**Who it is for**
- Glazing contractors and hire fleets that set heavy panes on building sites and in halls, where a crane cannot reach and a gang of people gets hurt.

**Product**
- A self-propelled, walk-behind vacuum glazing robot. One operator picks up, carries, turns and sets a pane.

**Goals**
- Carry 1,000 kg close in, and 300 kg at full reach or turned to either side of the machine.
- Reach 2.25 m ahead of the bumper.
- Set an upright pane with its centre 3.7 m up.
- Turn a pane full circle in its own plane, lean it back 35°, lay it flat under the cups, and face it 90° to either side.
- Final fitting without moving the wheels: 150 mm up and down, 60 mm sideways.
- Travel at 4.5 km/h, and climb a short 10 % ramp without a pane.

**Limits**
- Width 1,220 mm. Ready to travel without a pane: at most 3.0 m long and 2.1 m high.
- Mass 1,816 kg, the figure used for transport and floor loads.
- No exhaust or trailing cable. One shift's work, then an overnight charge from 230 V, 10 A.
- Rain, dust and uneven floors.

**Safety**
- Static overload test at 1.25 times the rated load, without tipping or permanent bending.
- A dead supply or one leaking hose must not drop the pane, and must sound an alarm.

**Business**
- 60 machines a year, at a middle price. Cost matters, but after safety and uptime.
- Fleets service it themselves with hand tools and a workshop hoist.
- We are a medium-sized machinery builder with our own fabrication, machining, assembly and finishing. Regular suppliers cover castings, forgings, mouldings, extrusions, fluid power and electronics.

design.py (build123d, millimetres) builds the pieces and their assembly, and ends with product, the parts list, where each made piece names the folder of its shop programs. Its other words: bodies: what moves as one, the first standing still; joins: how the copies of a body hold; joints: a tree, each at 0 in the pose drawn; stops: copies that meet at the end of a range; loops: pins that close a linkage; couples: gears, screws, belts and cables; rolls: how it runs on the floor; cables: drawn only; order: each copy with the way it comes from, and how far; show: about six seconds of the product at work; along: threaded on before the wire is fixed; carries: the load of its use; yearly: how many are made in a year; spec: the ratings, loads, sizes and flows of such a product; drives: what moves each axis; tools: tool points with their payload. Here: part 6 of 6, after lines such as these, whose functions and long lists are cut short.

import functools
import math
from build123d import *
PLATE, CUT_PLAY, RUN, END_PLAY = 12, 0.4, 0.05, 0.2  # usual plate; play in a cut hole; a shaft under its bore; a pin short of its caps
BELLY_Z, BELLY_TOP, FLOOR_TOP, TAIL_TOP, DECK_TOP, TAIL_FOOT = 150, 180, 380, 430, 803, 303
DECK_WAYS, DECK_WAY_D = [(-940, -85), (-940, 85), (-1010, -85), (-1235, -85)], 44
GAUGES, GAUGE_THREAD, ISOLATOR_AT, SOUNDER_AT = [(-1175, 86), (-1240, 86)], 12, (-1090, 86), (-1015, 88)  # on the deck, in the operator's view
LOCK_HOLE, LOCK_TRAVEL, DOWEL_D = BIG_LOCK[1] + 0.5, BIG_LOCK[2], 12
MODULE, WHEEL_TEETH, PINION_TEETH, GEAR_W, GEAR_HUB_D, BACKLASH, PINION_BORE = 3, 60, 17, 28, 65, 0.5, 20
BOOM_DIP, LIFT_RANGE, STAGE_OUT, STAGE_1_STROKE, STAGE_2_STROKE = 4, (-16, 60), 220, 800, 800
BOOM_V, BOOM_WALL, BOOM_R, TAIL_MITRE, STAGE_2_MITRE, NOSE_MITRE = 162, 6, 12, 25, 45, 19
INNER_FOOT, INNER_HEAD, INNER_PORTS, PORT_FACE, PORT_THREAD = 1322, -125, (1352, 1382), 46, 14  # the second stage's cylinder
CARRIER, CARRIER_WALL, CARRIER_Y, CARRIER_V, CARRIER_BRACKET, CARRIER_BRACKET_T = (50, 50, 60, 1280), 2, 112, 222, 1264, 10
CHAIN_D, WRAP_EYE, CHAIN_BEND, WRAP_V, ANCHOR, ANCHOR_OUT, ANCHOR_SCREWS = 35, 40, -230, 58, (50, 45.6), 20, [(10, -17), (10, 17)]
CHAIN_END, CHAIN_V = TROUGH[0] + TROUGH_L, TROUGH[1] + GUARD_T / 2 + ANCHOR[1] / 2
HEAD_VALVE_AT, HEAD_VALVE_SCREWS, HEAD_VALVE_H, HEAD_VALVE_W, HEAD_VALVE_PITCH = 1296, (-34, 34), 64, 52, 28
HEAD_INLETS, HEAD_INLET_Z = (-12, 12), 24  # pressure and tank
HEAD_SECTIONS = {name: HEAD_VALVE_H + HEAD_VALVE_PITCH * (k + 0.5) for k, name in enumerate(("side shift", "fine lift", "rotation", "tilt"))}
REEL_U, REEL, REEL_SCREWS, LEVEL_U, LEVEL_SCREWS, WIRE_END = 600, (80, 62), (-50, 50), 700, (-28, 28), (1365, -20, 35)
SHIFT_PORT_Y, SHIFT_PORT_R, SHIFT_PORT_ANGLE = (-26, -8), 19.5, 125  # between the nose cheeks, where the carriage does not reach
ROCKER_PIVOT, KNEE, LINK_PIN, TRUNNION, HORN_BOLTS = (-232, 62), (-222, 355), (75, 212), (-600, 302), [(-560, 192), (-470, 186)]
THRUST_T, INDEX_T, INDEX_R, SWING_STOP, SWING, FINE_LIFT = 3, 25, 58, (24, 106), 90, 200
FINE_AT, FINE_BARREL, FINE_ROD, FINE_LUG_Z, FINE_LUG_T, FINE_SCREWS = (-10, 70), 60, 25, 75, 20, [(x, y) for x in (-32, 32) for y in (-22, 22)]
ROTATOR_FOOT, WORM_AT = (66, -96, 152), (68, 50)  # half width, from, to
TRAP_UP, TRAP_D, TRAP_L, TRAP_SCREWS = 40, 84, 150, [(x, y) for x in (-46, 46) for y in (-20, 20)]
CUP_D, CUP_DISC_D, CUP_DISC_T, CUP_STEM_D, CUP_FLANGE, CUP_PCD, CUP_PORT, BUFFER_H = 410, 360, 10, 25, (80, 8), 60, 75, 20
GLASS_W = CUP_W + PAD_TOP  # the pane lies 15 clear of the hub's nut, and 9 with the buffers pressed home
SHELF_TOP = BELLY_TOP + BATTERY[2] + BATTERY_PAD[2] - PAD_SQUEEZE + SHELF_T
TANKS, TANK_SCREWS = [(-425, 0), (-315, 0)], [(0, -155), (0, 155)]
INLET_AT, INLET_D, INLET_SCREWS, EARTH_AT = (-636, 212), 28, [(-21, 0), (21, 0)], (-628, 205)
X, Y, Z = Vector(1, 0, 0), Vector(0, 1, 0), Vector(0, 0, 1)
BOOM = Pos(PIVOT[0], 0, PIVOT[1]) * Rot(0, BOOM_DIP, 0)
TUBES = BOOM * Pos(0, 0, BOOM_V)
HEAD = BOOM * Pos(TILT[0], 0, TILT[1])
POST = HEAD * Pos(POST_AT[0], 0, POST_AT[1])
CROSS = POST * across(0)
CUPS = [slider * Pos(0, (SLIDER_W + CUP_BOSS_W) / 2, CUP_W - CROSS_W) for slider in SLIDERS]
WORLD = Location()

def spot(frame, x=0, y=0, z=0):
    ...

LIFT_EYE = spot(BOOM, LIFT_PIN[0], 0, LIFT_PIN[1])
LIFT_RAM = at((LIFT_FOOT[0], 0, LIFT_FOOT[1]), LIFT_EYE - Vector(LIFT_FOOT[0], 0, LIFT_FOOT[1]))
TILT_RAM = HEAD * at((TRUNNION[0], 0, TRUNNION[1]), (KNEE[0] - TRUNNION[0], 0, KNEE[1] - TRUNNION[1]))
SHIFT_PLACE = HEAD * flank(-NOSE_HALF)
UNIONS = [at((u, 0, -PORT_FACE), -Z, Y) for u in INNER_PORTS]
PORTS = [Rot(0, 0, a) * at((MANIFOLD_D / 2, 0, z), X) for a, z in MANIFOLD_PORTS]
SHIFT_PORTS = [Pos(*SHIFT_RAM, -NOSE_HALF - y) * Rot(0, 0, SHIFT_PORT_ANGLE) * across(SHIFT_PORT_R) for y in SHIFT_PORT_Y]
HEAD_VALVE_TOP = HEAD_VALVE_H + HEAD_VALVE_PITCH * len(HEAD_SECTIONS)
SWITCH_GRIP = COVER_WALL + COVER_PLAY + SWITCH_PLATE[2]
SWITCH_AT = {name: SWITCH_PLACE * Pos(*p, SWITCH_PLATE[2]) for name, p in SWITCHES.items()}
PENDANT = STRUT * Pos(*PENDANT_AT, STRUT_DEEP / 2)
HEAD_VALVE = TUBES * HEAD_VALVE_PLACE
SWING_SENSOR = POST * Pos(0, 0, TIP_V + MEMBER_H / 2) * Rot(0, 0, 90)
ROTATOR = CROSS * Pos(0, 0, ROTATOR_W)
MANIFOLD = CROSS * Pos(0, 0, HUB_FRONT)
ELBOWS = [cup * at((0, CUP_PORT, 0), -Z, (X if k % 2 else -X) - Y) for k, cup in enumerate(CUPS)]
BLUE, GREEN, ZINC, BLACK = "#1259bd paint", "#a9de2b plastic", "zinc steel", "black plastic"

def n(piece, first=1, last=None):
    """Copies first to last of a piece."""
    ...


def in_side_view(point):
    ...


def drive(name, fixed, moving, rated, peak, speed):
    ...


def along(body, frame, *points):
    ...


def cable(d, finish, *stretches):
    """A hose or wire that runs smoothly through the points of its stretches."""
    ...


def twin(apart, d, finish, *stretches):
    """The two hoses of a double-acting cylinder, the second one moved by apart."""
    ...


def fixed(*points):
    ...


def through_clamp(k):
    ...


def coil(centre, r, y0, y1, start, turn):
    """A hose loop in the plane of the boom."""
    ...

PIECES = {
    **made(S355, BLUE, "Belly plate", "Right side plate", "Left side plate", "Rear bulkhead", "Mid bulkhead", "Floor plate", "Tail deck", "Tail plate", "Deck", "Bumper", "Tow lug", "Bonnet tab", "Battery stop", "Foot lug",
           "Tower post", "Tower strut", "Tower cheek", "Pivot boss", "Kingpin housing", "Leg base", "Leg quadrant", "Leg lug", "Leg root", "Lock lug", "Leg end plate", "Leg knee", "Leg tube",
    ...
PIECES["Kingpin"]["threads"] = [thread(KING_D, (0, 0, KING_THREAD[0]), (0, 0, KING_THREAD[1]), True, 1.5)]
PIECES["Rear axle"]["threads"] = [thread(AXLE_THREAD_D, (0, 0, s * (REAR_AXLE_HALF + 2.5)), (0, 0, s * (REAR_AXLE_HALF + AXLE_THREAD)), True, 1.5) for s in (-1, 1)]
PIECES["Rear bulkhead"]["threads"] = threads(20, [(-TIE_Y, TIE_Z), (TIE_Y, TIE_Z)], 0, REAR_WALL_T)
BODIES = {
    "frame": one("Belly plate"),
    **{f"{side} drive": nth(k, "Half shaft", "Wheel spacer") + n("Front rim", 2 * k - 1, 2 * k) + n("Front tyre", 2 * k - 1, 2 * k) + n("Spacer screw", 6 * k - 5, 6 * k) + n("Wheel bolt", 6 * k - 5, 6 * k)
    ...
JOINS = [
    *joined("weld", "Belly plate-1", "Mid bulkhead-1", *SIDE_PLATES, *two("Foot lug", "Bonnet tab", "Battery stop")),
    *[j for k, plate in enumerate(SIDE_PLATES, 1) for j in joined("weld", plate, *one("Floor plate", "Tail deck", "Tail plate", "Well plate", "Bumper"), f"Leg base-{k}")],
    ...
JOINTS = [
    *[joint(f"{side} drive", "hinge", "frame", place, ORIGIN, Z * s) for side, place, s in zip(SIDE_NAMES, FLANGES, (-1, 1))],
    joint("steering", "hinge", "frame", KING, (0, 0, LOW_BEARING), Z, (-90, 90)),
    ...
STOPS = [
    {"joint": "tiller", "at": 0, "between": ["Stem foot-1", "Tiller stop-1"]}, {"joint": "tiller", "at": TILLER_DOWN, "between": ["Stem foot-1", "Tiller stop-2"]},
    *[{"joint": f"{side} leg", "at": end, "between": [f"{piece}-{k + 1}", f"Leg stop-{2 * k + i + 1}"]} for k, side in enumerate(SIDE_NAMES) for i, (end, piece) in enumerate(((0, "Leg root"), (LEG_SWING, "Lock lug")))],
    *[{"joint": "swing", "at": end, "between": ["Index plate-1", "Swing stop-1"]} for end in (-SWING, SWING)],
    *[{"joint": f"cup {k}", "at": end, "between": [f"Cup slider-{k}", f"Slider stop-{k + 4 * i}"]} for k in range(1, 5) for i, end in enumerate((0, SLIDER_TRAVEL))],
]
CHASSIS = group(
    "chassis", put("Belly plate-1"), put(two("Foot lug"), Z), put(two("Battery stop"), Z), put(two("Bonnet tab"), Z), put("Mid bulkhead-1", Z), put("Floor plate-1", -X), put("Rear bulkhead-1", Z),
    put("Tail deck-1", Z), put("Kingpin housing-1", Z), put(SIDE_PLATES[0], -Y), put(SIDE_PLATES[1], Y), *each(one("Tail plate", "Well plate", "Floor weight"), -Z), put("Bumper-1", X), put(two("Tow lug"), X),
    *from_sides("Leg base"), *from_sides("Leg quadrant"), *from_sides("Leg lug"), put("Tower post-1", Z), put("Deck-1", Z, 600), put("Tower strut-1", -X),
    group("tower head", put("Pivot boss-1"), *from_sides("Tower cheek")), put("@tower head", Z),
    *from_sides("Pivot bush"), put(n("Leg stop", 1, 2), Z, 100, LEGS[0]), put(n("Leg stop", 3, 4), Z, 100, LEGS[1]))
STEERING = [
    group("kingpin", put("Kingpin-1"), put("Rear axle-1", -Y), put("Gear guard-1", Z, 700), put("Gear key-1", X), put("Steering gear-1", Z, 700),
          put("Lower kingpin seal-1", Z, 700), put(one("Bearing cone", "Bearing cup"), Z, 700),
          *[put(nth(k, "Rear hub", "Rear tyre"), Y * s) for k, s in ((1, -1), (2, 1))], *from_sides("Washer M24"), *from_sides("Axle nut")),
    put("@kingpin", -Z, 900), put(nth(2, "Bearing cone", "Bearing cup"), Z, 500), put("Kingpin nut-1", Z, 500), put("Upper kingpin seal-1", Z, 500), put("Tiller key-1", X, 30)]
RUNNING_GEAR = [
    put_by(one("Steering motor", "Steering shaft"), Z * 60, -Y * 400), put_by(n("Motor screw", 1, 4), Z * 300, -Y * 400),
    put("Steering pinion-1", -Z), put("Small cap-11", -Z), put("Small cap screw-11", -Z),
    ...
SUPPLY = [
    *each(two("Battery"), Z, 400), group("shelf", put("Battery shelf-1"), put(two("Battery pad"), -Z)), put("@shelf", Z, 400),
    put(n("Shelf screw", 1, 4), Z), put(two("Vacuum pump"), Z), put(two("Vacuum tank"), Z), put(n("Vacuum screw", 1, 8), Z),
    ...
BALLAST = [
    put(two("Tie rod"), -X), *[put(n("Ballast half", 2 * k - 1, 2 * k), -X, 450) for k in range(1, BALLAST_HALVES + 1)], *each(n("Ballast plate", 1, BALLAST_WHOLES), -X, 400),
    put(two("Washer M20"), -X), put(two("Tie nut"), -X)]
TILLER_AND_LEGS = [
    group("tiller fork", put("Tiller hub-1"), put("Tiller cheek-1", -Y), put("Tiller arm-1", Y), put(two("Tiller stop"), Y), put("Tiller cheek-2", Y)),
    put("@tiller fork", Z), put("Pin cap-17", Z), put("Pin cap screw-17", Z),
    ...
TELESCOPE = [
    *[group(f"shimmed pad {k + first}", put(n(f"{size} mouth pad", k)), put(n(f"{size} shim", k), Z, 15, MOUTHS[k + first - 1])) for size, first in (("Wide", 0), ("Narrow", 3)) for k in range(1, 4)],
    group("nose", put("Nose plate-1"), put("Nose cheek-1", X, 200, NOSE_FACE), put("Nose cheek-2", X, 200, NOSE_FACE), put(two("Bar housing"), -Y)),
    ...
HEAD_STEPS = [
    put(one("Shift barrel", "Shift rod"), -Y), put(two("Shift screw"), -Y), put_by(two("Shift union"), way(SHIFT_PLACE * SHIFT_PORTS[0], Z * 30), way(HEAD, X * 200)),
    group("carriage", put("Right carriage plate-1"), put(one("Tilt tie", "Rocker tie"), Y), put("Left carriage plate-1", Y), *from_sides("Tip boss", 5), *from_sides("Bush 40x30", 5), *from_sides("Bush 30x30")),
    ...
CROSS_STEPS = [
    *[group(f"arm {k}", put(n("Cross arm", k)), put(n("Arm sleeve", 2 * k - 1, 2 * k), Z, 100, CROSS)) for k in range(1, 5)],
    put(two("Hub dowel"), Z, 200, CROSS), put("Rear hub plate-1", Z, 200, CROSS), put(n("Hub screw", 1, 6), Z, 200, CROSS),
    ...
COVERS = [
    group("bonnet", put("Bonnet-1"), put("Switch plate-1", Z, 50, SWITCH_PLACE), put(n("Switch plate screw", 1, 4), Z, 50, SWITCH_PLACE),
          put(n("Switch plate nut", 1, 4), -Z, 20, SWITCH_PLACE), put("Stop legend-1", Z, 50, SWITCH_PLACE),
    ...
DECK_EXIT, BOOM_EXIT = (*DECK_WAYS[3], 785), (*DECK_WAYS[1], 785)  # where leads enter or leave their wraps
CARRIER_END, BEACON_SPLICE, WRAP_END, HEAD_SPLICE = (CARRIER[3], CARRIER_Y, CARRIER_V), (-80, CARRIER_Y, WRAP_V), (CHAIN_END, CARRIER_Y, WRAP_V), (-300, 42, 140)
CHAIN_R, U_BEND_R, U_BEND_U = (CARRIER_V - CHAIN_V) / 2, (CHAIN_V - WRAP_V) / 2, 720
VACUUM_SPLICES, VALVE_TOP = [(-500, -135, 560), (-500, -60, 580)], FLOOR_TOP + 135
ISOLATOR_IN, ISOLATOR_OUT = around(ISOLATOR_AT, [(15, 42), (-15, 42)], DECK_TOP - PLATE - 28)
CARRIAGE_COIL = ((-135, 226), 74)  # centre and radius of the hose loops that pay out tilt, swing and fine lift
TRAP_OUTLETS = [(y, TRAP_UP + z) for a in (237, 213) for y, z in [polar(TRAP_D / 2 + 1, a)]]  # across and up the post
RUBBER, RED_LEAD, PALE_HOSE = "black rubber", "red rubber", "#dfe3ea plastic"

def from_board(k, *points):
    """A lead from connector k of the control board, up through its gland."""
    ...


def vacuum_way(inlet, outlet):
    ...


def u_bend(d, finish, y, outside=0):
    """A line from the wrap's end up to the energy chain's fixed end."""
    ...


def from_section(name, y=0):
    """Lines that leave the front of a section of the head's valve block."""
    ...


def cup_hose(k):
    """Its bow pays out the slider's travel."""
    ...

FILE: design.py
# Supply: two 12 V blocks in series give 24 V; the charger feeds them with 25 A. The isolator on the deck breaks the negative lead of everything else.
#   Mains, 230 V 10 A: fused inlet, charger; the earth contact has its own screw in the chassis.
#   Traction rail, 24 V 300 A, 70 mm2: 325 A fuse, main contactor (350 A), traction controller.
#   Pump rail, 24 V 160 A, 35 mm2: 175 A fuse, pump contactor (350 A), power pack.
#   Drive rail, 24 V 15 A, 2.5 mm2: main contactor, 20 A fuse, valve block; on along the rear trunk to the steering motor with its driver, brake and encoder,
#   and in the boom lead to the driver of the head's valve block (2.5 A).
#   Control rail, 24 V 10 A, 2.5 mm2: 20 A fuse, control board. There each vacuum circuit, the key, the operator's lead and the boom lead have a fuse of their own;
#   the key switches the logic (5 V and 3.3 V), both leads and the stop loop, but neither vacuum circuit.
#   Transaxle motor, brake and encoder: traction controller, two power leads and one signal lead. CAN reaches valve block, traction controller and steering motor by the rear trunk.
#   Tiller head, and pendant with its stop and release buttons: the operator's lead (24 V, CAN, stop loop, release supply).
#   Each vacuum circuit has a lead of its own, and three switches: "pane on" (two poles, shut above 0.2 bar at the cups), "safe" (above 0.6) and "low" (reservoir under 0.7).
#   "Pane on" and "low" drive the pump's transistor from the circuit's own fuse, without key or logic; to take a pane, the controller bridges "pane on".
#   Release valves: board outputs, fed only through the stop loop and both release buttons.
#   Beacon (board output), the head's valve block, pressure sensor, inclinometers, length sensor, swing sensor and fine lift transducer: the boom lead (24 V, CAN).
#   Sounder, four wires: the second poles of "pane on" close its cell's loop, and only both circuits' supplies through both "safe" switches hold it quiet.
#   So with a pane on it sounds at low vacuum or if a supply fails, and with empty cups never; the key has no part in it.
#   Stop loop: key switch, panel stop button and pendant stop button in series feed both contactor coils, whose returns the board switches.
#   When it opens, the drives and both valve blocks lose power, the brakes close and the valves centre; the vacuum pumps run on.
# Oil: the power pack feeds the valve block, whose sections serve lift, first stage, second stage and the head's supply. Four hoses run along the boom: the second stage's pair,
#   and pressure and tank for the head's valve block, whose sections serve side shift, fine lift, rotation and tilt, each by a pair of hoses.
#   They are thermoplastic, DN5, 9 across, 250 bar, and bend to a radius of 30. With two vacuum hoses and the boom lead, each 10 across, they fill half of the 35 mm way.
# Vacuum: each pump, its reservoir and gauge, one line along the boom, the trap, one channel of the rotator, one level of the manifold, a diagonal pair of cups.
CABLES = [
    cable(15, RUBBER, fixed((-470, 208, 438), (-470, 208, 446), (-458, 208, 474), (-430, 208, 486), (-402, 208, 474), (-390, 208, 446), (-390, 208, 438))),
    cable(15, RED_LEAD, fixed((-560, 208, 438), (-562, 205, 455), (-600, 185, 488), (-648, 145, 450), (-662, 115, 330), (-662, 112, 230))),
    cable(15, RED_LEAD, fixed((-718, 99, 230), (-690, 92, 290), (-690, 92, 335), (-725, 100, 355), (-754, 110, 325), (-758, 112, 292))),
    cable(11, RED_LEAD, fixed((-718, 125, 230), (-716, 138, 290), (-735, 146, 365), (-785, 140, 385), (-818, 120, 345), (-823, 112, 292))),
    cable(15, RED_LEAD, fixed((-782, 112, 292), (-786, 112, 350), (-810, 112, 520), (-850, 88, 610), (-920, 64, 630), (-1030, 62, 630), (-1100, 15, 622), (-1150, -66, 603), (-1180, -91, 596), (-1212, -94, 595))),
    cable(11, RED_LEAD, fixed((-847, 112, 292), (-847, 112, 400), (-850, 135, 560), (-880, 140, 680), (-950, 135, 735), (-1020, 128, 740), (-1052, 124, 745), (-1068, 124, 733))),
    cable(15, RUBBER, fixed((-300, 208, 438), (-303, 205, 455), (-350, 190, 510), (-480, 175, 560), (-700, 160, 655), (-880, 115, 710), (-950, 135, 756), (-1020, 160, 760), (-1062, 154, 763), ISOLATOR_IN)),
    cable(15, RUBBER, fixed(ISOLATOR_OUT, (-1115, 152, 763), (-1148, 156, 760), (-1168, 140, 748), (-1170, 130, 733))),
    cable(15, RUBBER, fixed((-1170, 130, 733), (-1185, 118, 752), (-1205, 80, 755), (-1200, 20, 740), (-1170, -45, 700), (-1150, -105, 645), (-1175, -118, 600), (-1212, -118, 595))),
    cable(5, RUBBER, fixed(ISOLATOR_OUT, (-1098, 155, 774), (-1040, 160, 775), (-960, 128, 766), (-885, 100, 708), (-760, 130, 560), (-690, 140, 330), (-685, 128, 215))),
    cable(5, RED_LEAD, fixed((-782, 112, 292), (-778, 96, 312), (-760, 80, 305), (-738, 76, 250), (-722, 76, 212), (-715, 88, 205))),
    cable(7, RUBBER, fixed((-700, 92, 215), (-708, 76, 270), (-770, 72, 340), (-840, 66, 378), (-860, 20, 388), (-860, -100, 392), (-858, -170, 420), (-890, -186, 448), (-940, -188, 450))),
    *[cable(11, finish, fixed((-1212, y, 595), (-1170, y, 595), (-900, y, 595), (-700, y - 22, 560), (-500, y - 45, 490), (-300, y - 48, 455), (-220, y - 20, 445), (-162, y + 12, 415), (-148, y + 12, 373)))
      for y, finish in ((-142, RED_LEAD), (-166, RUBBER))],
    cable(6, RUBBER, fixed((-1222, -180, 570), (-1170, -182, 575), (-900, -182, 578), (-700, -204, 540), (-500, -226, 472), (-300, -226, 440), (-200, -195, 425), (-160, -168, 400), (-148, -166, 373))),
    cable(7, RUBBER, fixed((-673, 200, 260), (-650, 190, 262), (-640, 150, 262), (-655, 120, 250), (-662, 112, 230))),
    cable(7, RUBBER, fixed((-673, 215, 300), (-645, 218, 320), (-630, 225, 430), (-560, 232, 462), (-360, 228, 462), (-310, 215, 455), (-300, 208, 438))),
    cable(8, RUBBER, fixed((-636, 234, 212), (-640, 215, 212), (-655, 202, 212), (-673, 200, 212))),
    cable(3, "#9cc71b plastic", fixed((-630, 234, 205), (-626, 222, 198), (-628, 214, 186), (*EARTH_AT, BELLY_TOP + 1))),
    cable(8, RUBBER, from_board(6, (-672, -140, 325), (-648, -90, 310), (-635, -40, 270), (-638, 30, 235), (-665, 64, 208), (-672, 88, 205))),
    cable(6, RUBBER, from_board(0, (-830, -105, 325), (-860, -70, 365), (-860, 50, 365), (-845, 72, 290), (-835, 72, 250), (-835, 90, 235))),
    cable(6, RUBBER, fixed((-811, 112, 220), (-794, 112, 220))),
    cable(9, RUBBER, from_board(5, (-690, -185, 400), (-640, -170, 500), (-590, -150, 550), VACUUM_SPLICES[0])),
    cable(9, RUBBER, from_board(2, (-700, -118, 330), (-676, -118, 430), (-640, -112, 530), (-580, -88, 572), VACUUM_SPLICES[1])),
    *[cable(5, RUBBER, fixed(splice, (-505, y - 55, 564), (-522, y - 30, 548), (-533, y - 4, 515), (-535, y, 487))) for splice, y in zip(VACUUM_SPLICES, (-45, 125))],
    *[cable(7, RUBBER, fixed(splice, *way_there, (x - 20, -90, 540))) for splice, (x, _), way_there in zip(VACUUM_SPLICES, TANKS, ([(-482, -112, 549), (-462, -93, 541)], [(-440, -72, 582), (-390, -84, 566), (-356, -90, 543)]))],
    *[cable(10, PALE_HOSE, fixed(*points)) for points in ([(-507, -120, 500), (-480, -115, 520), (-445, -100, 528)], [(-507, 50, 510), (-470, 35, 545), (-400, 0, 560), (-360, -35, 545), (-335, -50, 535)])],
    cable(8, RUBBER, from_board(4, (-748, -180, 400), (-735, -130, 560), (-720, -135, 645)), along("frame", SWITCH_AT["stop"], (0, 0, -SWITCH_GRIP - 42))),
    *[cable(4, RUBBER, along("frame", SWITCH_AT[a], (0, 0, -SWITCH_GRIP - 42), (0, 0, -SWITCH_GRIP - 58)), along("frame", SWITCH_AT[b], (0, 0, -SWITCH_GRIP - 58), (0, 0, -SWITCH_GRIP - 42)))
      for a, b in (("stop", "key"), ("key", "button"))],
    cable(10, RUBBER, from_board(3, (-815, -190, 380), (-860, -175, 450), (-905, -168, 455), (-940, -165, 450))),
    cable(8, RUBBER, fixed((-1240, -165, 440), (-1256, -163, 458), (-1258, -150, 510), (-1248, -134, 550), (-1245, -130, 576))),
    cable(8, RUBBER, fixed((-1245, -72, 630), (-1242, -50, 630), (-1235, -24, 630))),
    cable(10, RUBBER, from_board(1, (-770, -115, 420), (-830, -105, 620), (-900, -115, 680), (-1100, -115, 700), (-1200, -95, 730), (-1230, -86, 760), DECK_EXIT)),
    # Tiller and pendant
    cable(22, RUBBER, fixed(DECK_EXIT, (-1245, -92, 815), (-1290, -135, 826), (-1400, -160, 824), (-1510, -165, 820)), along("steering", WORLD, (-1580, -135, 816), (-1585, -70, 812), (-1535, -30, 812))),
    cable(10, RUBBER, along("steering", WORLD, (-1535, -30, 812)), along("tiller", WORLD, (-1498, -6, 820), (-1489, 0, 845), (-1487, 0, 880), (-1495, 0, 965), (-1550, 0, 1010), (-1598, 0, 1060), (-1607, 0, 1190))),
    cable(16, RUBBER, fixed((-1100, -115, 700), (-1040, -95, 735), (-1012, -85, 795), (-995, -105, 838), (-955, -150, 835), (-935, -195, 765), (-935, -240, 675), (-975, -263, 605), (-1041, -264, 571),
                            (-1090, -263, 590), (-1109, -260, 636))),
    cable(7, RUBBER, fixed((-1109, -260, 636), (-1135, -215, 715), (-1170, -168, 803), (-1215, -125, 822), (-1255, -60, 815)), along("frame", PENDANT, (-130, -28, 20), (-115, -28, 20))),
    # Hydraulic supply and lift
    *[cable(16, RUBBER, fixed((x, 62, 440), (x, -120, 440))) for x in (-1130, -1080)],
    *twin(Z * 20, 16, RUBBER, fixed((-940, -140, 430), (-895, -140, 440), (-800, -150, 470), (-680, -120, 480), (-628, -60, 450)), along("lift barrel", LIFT_RAM, (70, -55, 170), (70, -30, 165))),
    cable(6, RUBBER, fixed((-940, -150, 405), (-915, -150, 425), (-860, -140, 432), (-760, -100, 420), (-680, -85, 400)), along("lift barrel", LIFT_RAM, (70, -55, 125), (70, -30, 125))),
    # Telescope hoses, on the right of the tower
    cable(CHAIN_D, RUBBER, fixed((-1010, -155, VALVE_TOP), (-1008, -142, 550), (-975, -100, 640), (*DECK_WAYS[0], 760), (*DECK_WAYS[0], 790), (*DECK_WAYS[0], 825), (-880, -90, 905), (-825, -95, 990), (-840, -98, 1075), (-920, -100, 1112)),
          through_clamp(0), along("lift", BOOM, (-150, -106, -72), (-185, -112, 5), (-172, -112, 90), (-95, -112, 152), (0, -112, 158), (320, -112, 158))),
    cable(10, ZINC, along("lift", BOOM, (320, -112, 150), (350, -112, 150), (381, -112, 181), (350, -112, 212), (320, -112, 205))),
    cable(26, RUBBER, along("lift", BOOM, (320, -112, 194), (200, -114, 193), (90, -135, 193), (10, -166, 194), (-48, -174, 236), (-42, -146, 286), (25, -85, 300), (95, -58, 300), (135, -58, 300))),
    # The gauges' hoses
    *[cable(8, PALE_HOSE, fixed((x, 90, SHELF_TOP + 120), (x - 12, 90, 578), (x - 110, 84, 606 + dz), (-750, 72, 645 + dz), (-900, 62, 655 + dz), (-1030, 57, 660 + dz), (u + 40, 58, 700 + dz), (u + 2, v - 6, 745), (u, v, DECK_TOP - PLATE - 14)))
      for (x, _), (u, v), dz in zip(TANKS, GAUGES, (0, 10))],
    # Vacuum lines, oil and the boom lead: up the left of the tower, forward under the trough, back through the energy chain and forward again in the carrier
    *[cable(10, PALE_HOSE, fixed((x, -50, 558), (x - 15, -20, 590), (x - 110, 70 + dy, 625), (-750, 90 + dy, 690), (-870, 78, 715 - dy), (-925, 80, 745), BOOM_EXIT)) for x, dy in ((-425, 0), (-315, 14))],
    cable(24, RUBBER, fixed((-1130, -155, VALVE_TOP), (-1126, -138, 552), (-1095, -20, 655), (-1045, 58, 705), (-968, 66, 742), BOOM_EXIT)),
    cable(10, RUBBER, fixed((-1075, -185, VALVE_TOP), (-1080, -170, 552), (-1088, -45, 675), (-1050, 50, 728), (-972, 72, 765), BOOM_EXIT)),
    cable(6, RUBBER, fixed((-1050, 50, 728), (-1034, 70, 730), (-1019, 85, 735), (*SOUNDER_AT, DECK_TOP - PLATE - 42))),
    cable(CHAIN_D, RUBBER, fixed(BOOM_EXIT, (*DECK_WAYS[1], 825), (-900, 92, 950), (-852, 100, 1060), (-868, 104, 1128), (-940, 104, 1138)), through_clamp(1),
          along("lift", BOOM, *[(u, CARRIER_Y, v) for u, v in ((-175, -98), (-245, -62), (-252, 5), (-200, 50), (-140, WRAP_V), (-110, WRAP_V))], BEACON_SPLICE)),
    cable(CHAIN_D, RUBBER, along("lift", BOOM, BEACON_SPLICE, WRAP_END)),
    *[u_bend(8, ZINC, y) for y in range(CARRIER_Y - 12, CARRIER_Y + 13, 8)],
    *[u_bend(10, finish, CARRIER_Y + y, 9) for y, finish in ((-10, PALE_HOSE), (0, PALE_HOSE), (10, RUBBER))],
    cable(CHAIN_D, BLACK, along("lift", BOOM, (CHAIN_END, CARRIER_Y, CHAIN_V), (CHAIN_END - ANCHOR[0], CARRIER_Y, CHAIN_V)),
          along("telescope 1", BOOM, (CHAIN_BEND + 20, CARRIER_Y, CHAIN_V), *coil((CHAIN_BEND, CHAIN_V + CHAIN_R), CHAIN_R, CARRIER_Y, CARRIER_Y, 270, -180), (CHAIN_BEND + 20, CARRIER_Y, CARRIER_V)),
          along("telescope 2", BOOM, (CARRIER[2] - ANCHOR_OUT, CARRIER_Y, CARRIER_V), CARRIER_END)),
    cable(6, RUBBER, along("lift", BOOM, BEACON_SPLICE, (-115, 140, 62), (-140, 154, 100), (-145, 154, 210), (-135, 148, 262), (-95, 110, 272), (-40, 92, 274), (-8, 90, 292), (0, 90, 320), (0, 90, 352))),
    cable(5, RUBBER, along("lift", BOOM, (CHAIN_END, 100, 52), (662, 90, 56), (688, 89, 82), (698, 86, 120), (LEVEL_U, 82, BOOM_V - 18))),
    cable(5, RUBBER, along("lift", BOOM, (570, 100, 52), (590, 80, 40), (REEL_U, 58, 36), (REEL_U, REEL[0] / 2, 36))),
    cable(1, "stainless steel", along("lift", BOOM, (REEL_U + REEL[0] / 2, *WIRE_END[1:])), along("telescope 2", BOOM, (WIRE_END[0] - 8, *WIRE_END[1:]))),
    *[cable(8, ZINC, along("telescope 2", BOOM, CARRIER_END), along("telescope 2", HEAD_VALVE, (8 + x / 2, 102, 4), (x + 2, 76, HEAD_INLET_Z - 2), (x, 56, HEAD_INLET_Z))) for x in HEAD_INLETS],
    cable(22, RUBBER, along("telescope 2", BOOM, CARRIER_END), along("telescope 2", HEAD, (-296, 114, 24), (-302, 112, 58), (-326, 92, 72), (-340, 64, 76), (-339, 44, 96), (-322, 42, 124), HEAD_SPLICE)),
    cable(10, RUBBER, along("telescope 2", HEAD, HEAD_SPLICE), along("telescope 2", HEAD_VALVE, (-6, 52, 155), (-8, 46, 180), (-8, HEAD_VALVE_W / 2, HEAD_VALVE_TOP + 10))),
    *[cable(8, ZINC, along("telescope 2", BOOM, CARRIER_END, (CARRIER[3] + 22, CARRIER_Y - 10, v), (CARRIER[3] + 38, 72, v - 6), (u - 14, 65, v - 44), (u - 2, 66, 110)), along("telescope 2", TUBES * union, (46, 0, 35), (26, 0, 36)))
      for union, u, v in zip(UNIONS, INNER_PORTS, (CARRIER_V - 20, CARRIER_V - 8))],
    # Head
    *twin((X + Z) * 9, 9, RUBBER, along("telescope 2", HEAD_VALVE, (-6, -HEAD_VALVE_W / 2, HEAD_SECTIONS["tilt"] - 5), (-12, -42, 160), (-40, -50, 170)),
          along("side shift", HEAD, (-410, -54, 205), (-478, -58, 232)), along("tilt barrel", TILT_RAM, (0, -64, 72), (-46, -62, 66), (-62, -45, 64), (-62, -24, 64))),
    *[cable(8, RUBBER, from_section("side shift", y + 8), along("telescope 2", HEAD, (-232, y + 6, 96), (-207, y + 2, 85), (-190, y, 58)), along("telescope 2", SHIFT_PLACE * port, (0, 0, 50), (0, 0, 26)))
      for y, port in zip(SHIFT_PORT_Y, SHIFT_PORTS)],
    cable(22, RUBBER, along("telescope 2", HEAD, HEAD_SPLICE, (-272, 42, 180)), along("side shift", HEAD, *coil(*CARRIAGE_COIL, 30, 62, 150, -495)),
          along("tilt", HEAD, (-20, 20, 140), (30, -40, 85), *coil((125, 72), 88, -60, -86, 225, 360)[1:-1]), along("fine lift", POST, (-200, -82, 48), (-160, -70, TRAP_UP - 5), (-130, -44, TRAP_UP))),
    *[cable(10, PALE_HOSE, along("fine lift", POST, (-70, y, z), (-55, -75, z), (20, -92, z), (85, -85, z), (100, -55, z))) for y, z in TRAP_OUTLETS],
    cable(22, RUBBER, from_section("rotation"), along("telescope 2", HEAD, (-232, -12, 175)), along("side shift", HEAD, *coil(*CARRIAGE_COIL, -40, -70, 180, -450)), along("tilt", HEAD, (30, -10, 320), (130, 0, 372), (210, 0, 405)),
          along("swing", HEAD, (280, 20, 415), (318, 70, 395), (350, 84, 330), (356, 76, 250)), along("fine lift", ROTATOR, (WORM_AT[0], 165, WORM_AT[1]), (WORM_AT[0], 122, WORM_AT[1]))),
    cable(5, RUBBER, along("tilt", HEAD, (130, 0, 372), (170, 0, 368), (205, 0, 342)), along("tilt", SWING_SENSOR, (0, 18, 12))),
    cable(20, RUBBER, from_section("fine lift"), along("telescope 2", HEAD, (-228, 18, 138), (-200, 48, 156)), along("side shift", HEAD, (-150, 82, 158), (-40, 80, 110), (48, 76, 30)),
          along("tilt", HEAD, (62, 72, -70), (90, 60, -170), (135, 55, -250), (195, 70, -265)), along("fine lift", POST, (-25, 96, -205), (-10, 134, -140), (-10, 132, -90), (FINE_AT[0], FINE_AT[1] + 40, -70))),
    *[cup_hose(k) for k in range(4)],
]

product = {
    "name": "Glazing robot",
    "yearly": 60,
    "pieces": PIECES,
    "bodies": BODIES,
    "joins": JOINS,
    "joints": JOINTS,
    "stops": STOPS,
    "loops": [{"between": ["lift rod", "lift"], "at": list(LIFT_EYE), "axis": [0, 1, 0]},
              {"between": ["links", "tilt"], "at": list(spot(HEAD, *in_side_view(LINK_PIN))), "axis": [0, 1, 0]},
              {"between": ["tilt rod", "links"], "at": list(spot(HEAD, *in_side_view(KNEE))), "axis": [0, 1, 0]}],
    "couples": [{"follows": "steering pinion", "drive": "steering", "ratio": -WHEEL_TEETH / PINION_TEETH, "between": ["Steering pinion-1", "Steering gear-1"]}],
    "rolls": {"along": [1, 0, 0], "wheels": [["right drive", "Front tyre-1"], ["left drive", "Front tyre-3"], ["right rear wheel", "Rear tyre-1"], ["left rear wheel", "Rear tyre-2"]]},
    # The cylinders are rated at 200 bar and peak at the relief valve's 230; the speeds of lift and telescope are those of the pump's 7 l/min, the head's cylinders run slower, and their holding valves are the brakes.
    # Port relief valves hold the telescope's push to 130 and 100 bar (40 and 31 kN), under 0.4 of the buckling loads; it pulls 37 and 31 kN at 200 bar.
    # With 300 kg run out it has to push 14 and 5 kN on greased pads, and 32 and 10 on dry ones.
    # The leverage changes: lift falls to 26 kN m at the top, where the load asks 12.5, and tilt to 6.3 kN m at the forward end, where it asks 5.4 at most
    "drives": [drive("right drive", "Transaxle-1", "Half shaft-1", 165, 600, 350), drive("left drive", "Transaxle-1", "Half shaft-2", 165, 600, 350),
               drive("steering", "Steering motor-1", "Steering shaft-1", 200, 400, 40), drive("lift", "Lift barrel-1", "Lift rod-1", 45000, 51500, 2.7),
               drive("telescope 1", "Telescope barrel-1", "Telescope rod-1", 34000, 37000, 37), drive("telescope 2", "Inner barrel-1", "Inner rod-1", 28000, 31000, 37),
               drive("side shift", "Shift barrel-1", "Shift rod-1", 12000, 13800, 15), drive("tilt", "Tilt barrel-1", "Tilt rod-1", 9000, 10300, 6),
               drive("fine lift", "Fine lift barrel-1", "Fine lift rod-1", 29400, 33900, 20), drive("rotation", "Rotator-1", "Rotator flange-1", 1000, 1150, 12)],
    # From lift pressure, boom angle and length the controller allows 1000 kg drawn in and 300 kg run out; the swing sensor limits it to 300 kg swung aside
    "tools": [{"on": "Vacuum manifold-1", "at": list(spot(CROSS, 0, 0, GLASS_W)), "payload_kg": 1000}],
    "carries": [{"on": n("Cup pad", 1, 4), "newtons": 9810}],
    "cables": CABLES,
    "order": [*CHASSIS["steps"], *RUNNING_GEAR, *SUPPLY, *STEERING, *BALLAST, *TILLER_AND_LEGS, *TELESCOPE, *HEAD_STEPS, *CROSS_STEPS, *COVERS],
    "show": [{"move": {"roll": 500, "telescope 1": -STAGE_OUT}, "seconds": 1},
             {"move": {"lift": 35, "tilt": 31, "telescope 1": STAGE_1_STROKE - STAGE_OUT, "rotation": 90}, "seconds": 1.6},
             {"move": {"telescope 2": 700, "side shift": 35, "fine lift": 90, "swing lock": LOCK_TRAVEL}, "seconds": 1},
             {"move": {"lift": 51, "tilt": -43, "telescope 2": 0, "rotation": 180}, "seconds": 1.4},
             {"move": {"lift": 4, "tilt": 0, "telescope 1": 0, "rotation": 0, "side shift": 0, "fine lift": 0, "steering": 45}, "seconds": 1.6},
             {"move": {"swing": SWING}, "seconds": 0.8}],
    "spec": {"grams": 1816000, "volts": 24, "size": [None, 1220, None],
             "flows": [*[vacuum_way(spot(cup, 0, CUP_PORT, CUP_DISC_T + 3), spot(elbow, 26, 0, 11)) for cup, elbow in zip(CUPS, ELBOWS)],
                       *[vacuum_way(spot(MANIFOLD * PORTS[k], z=24), spot(MANIFOLD * PORTS[k + 2], z=24)) for k in (0, 1)]]},
}
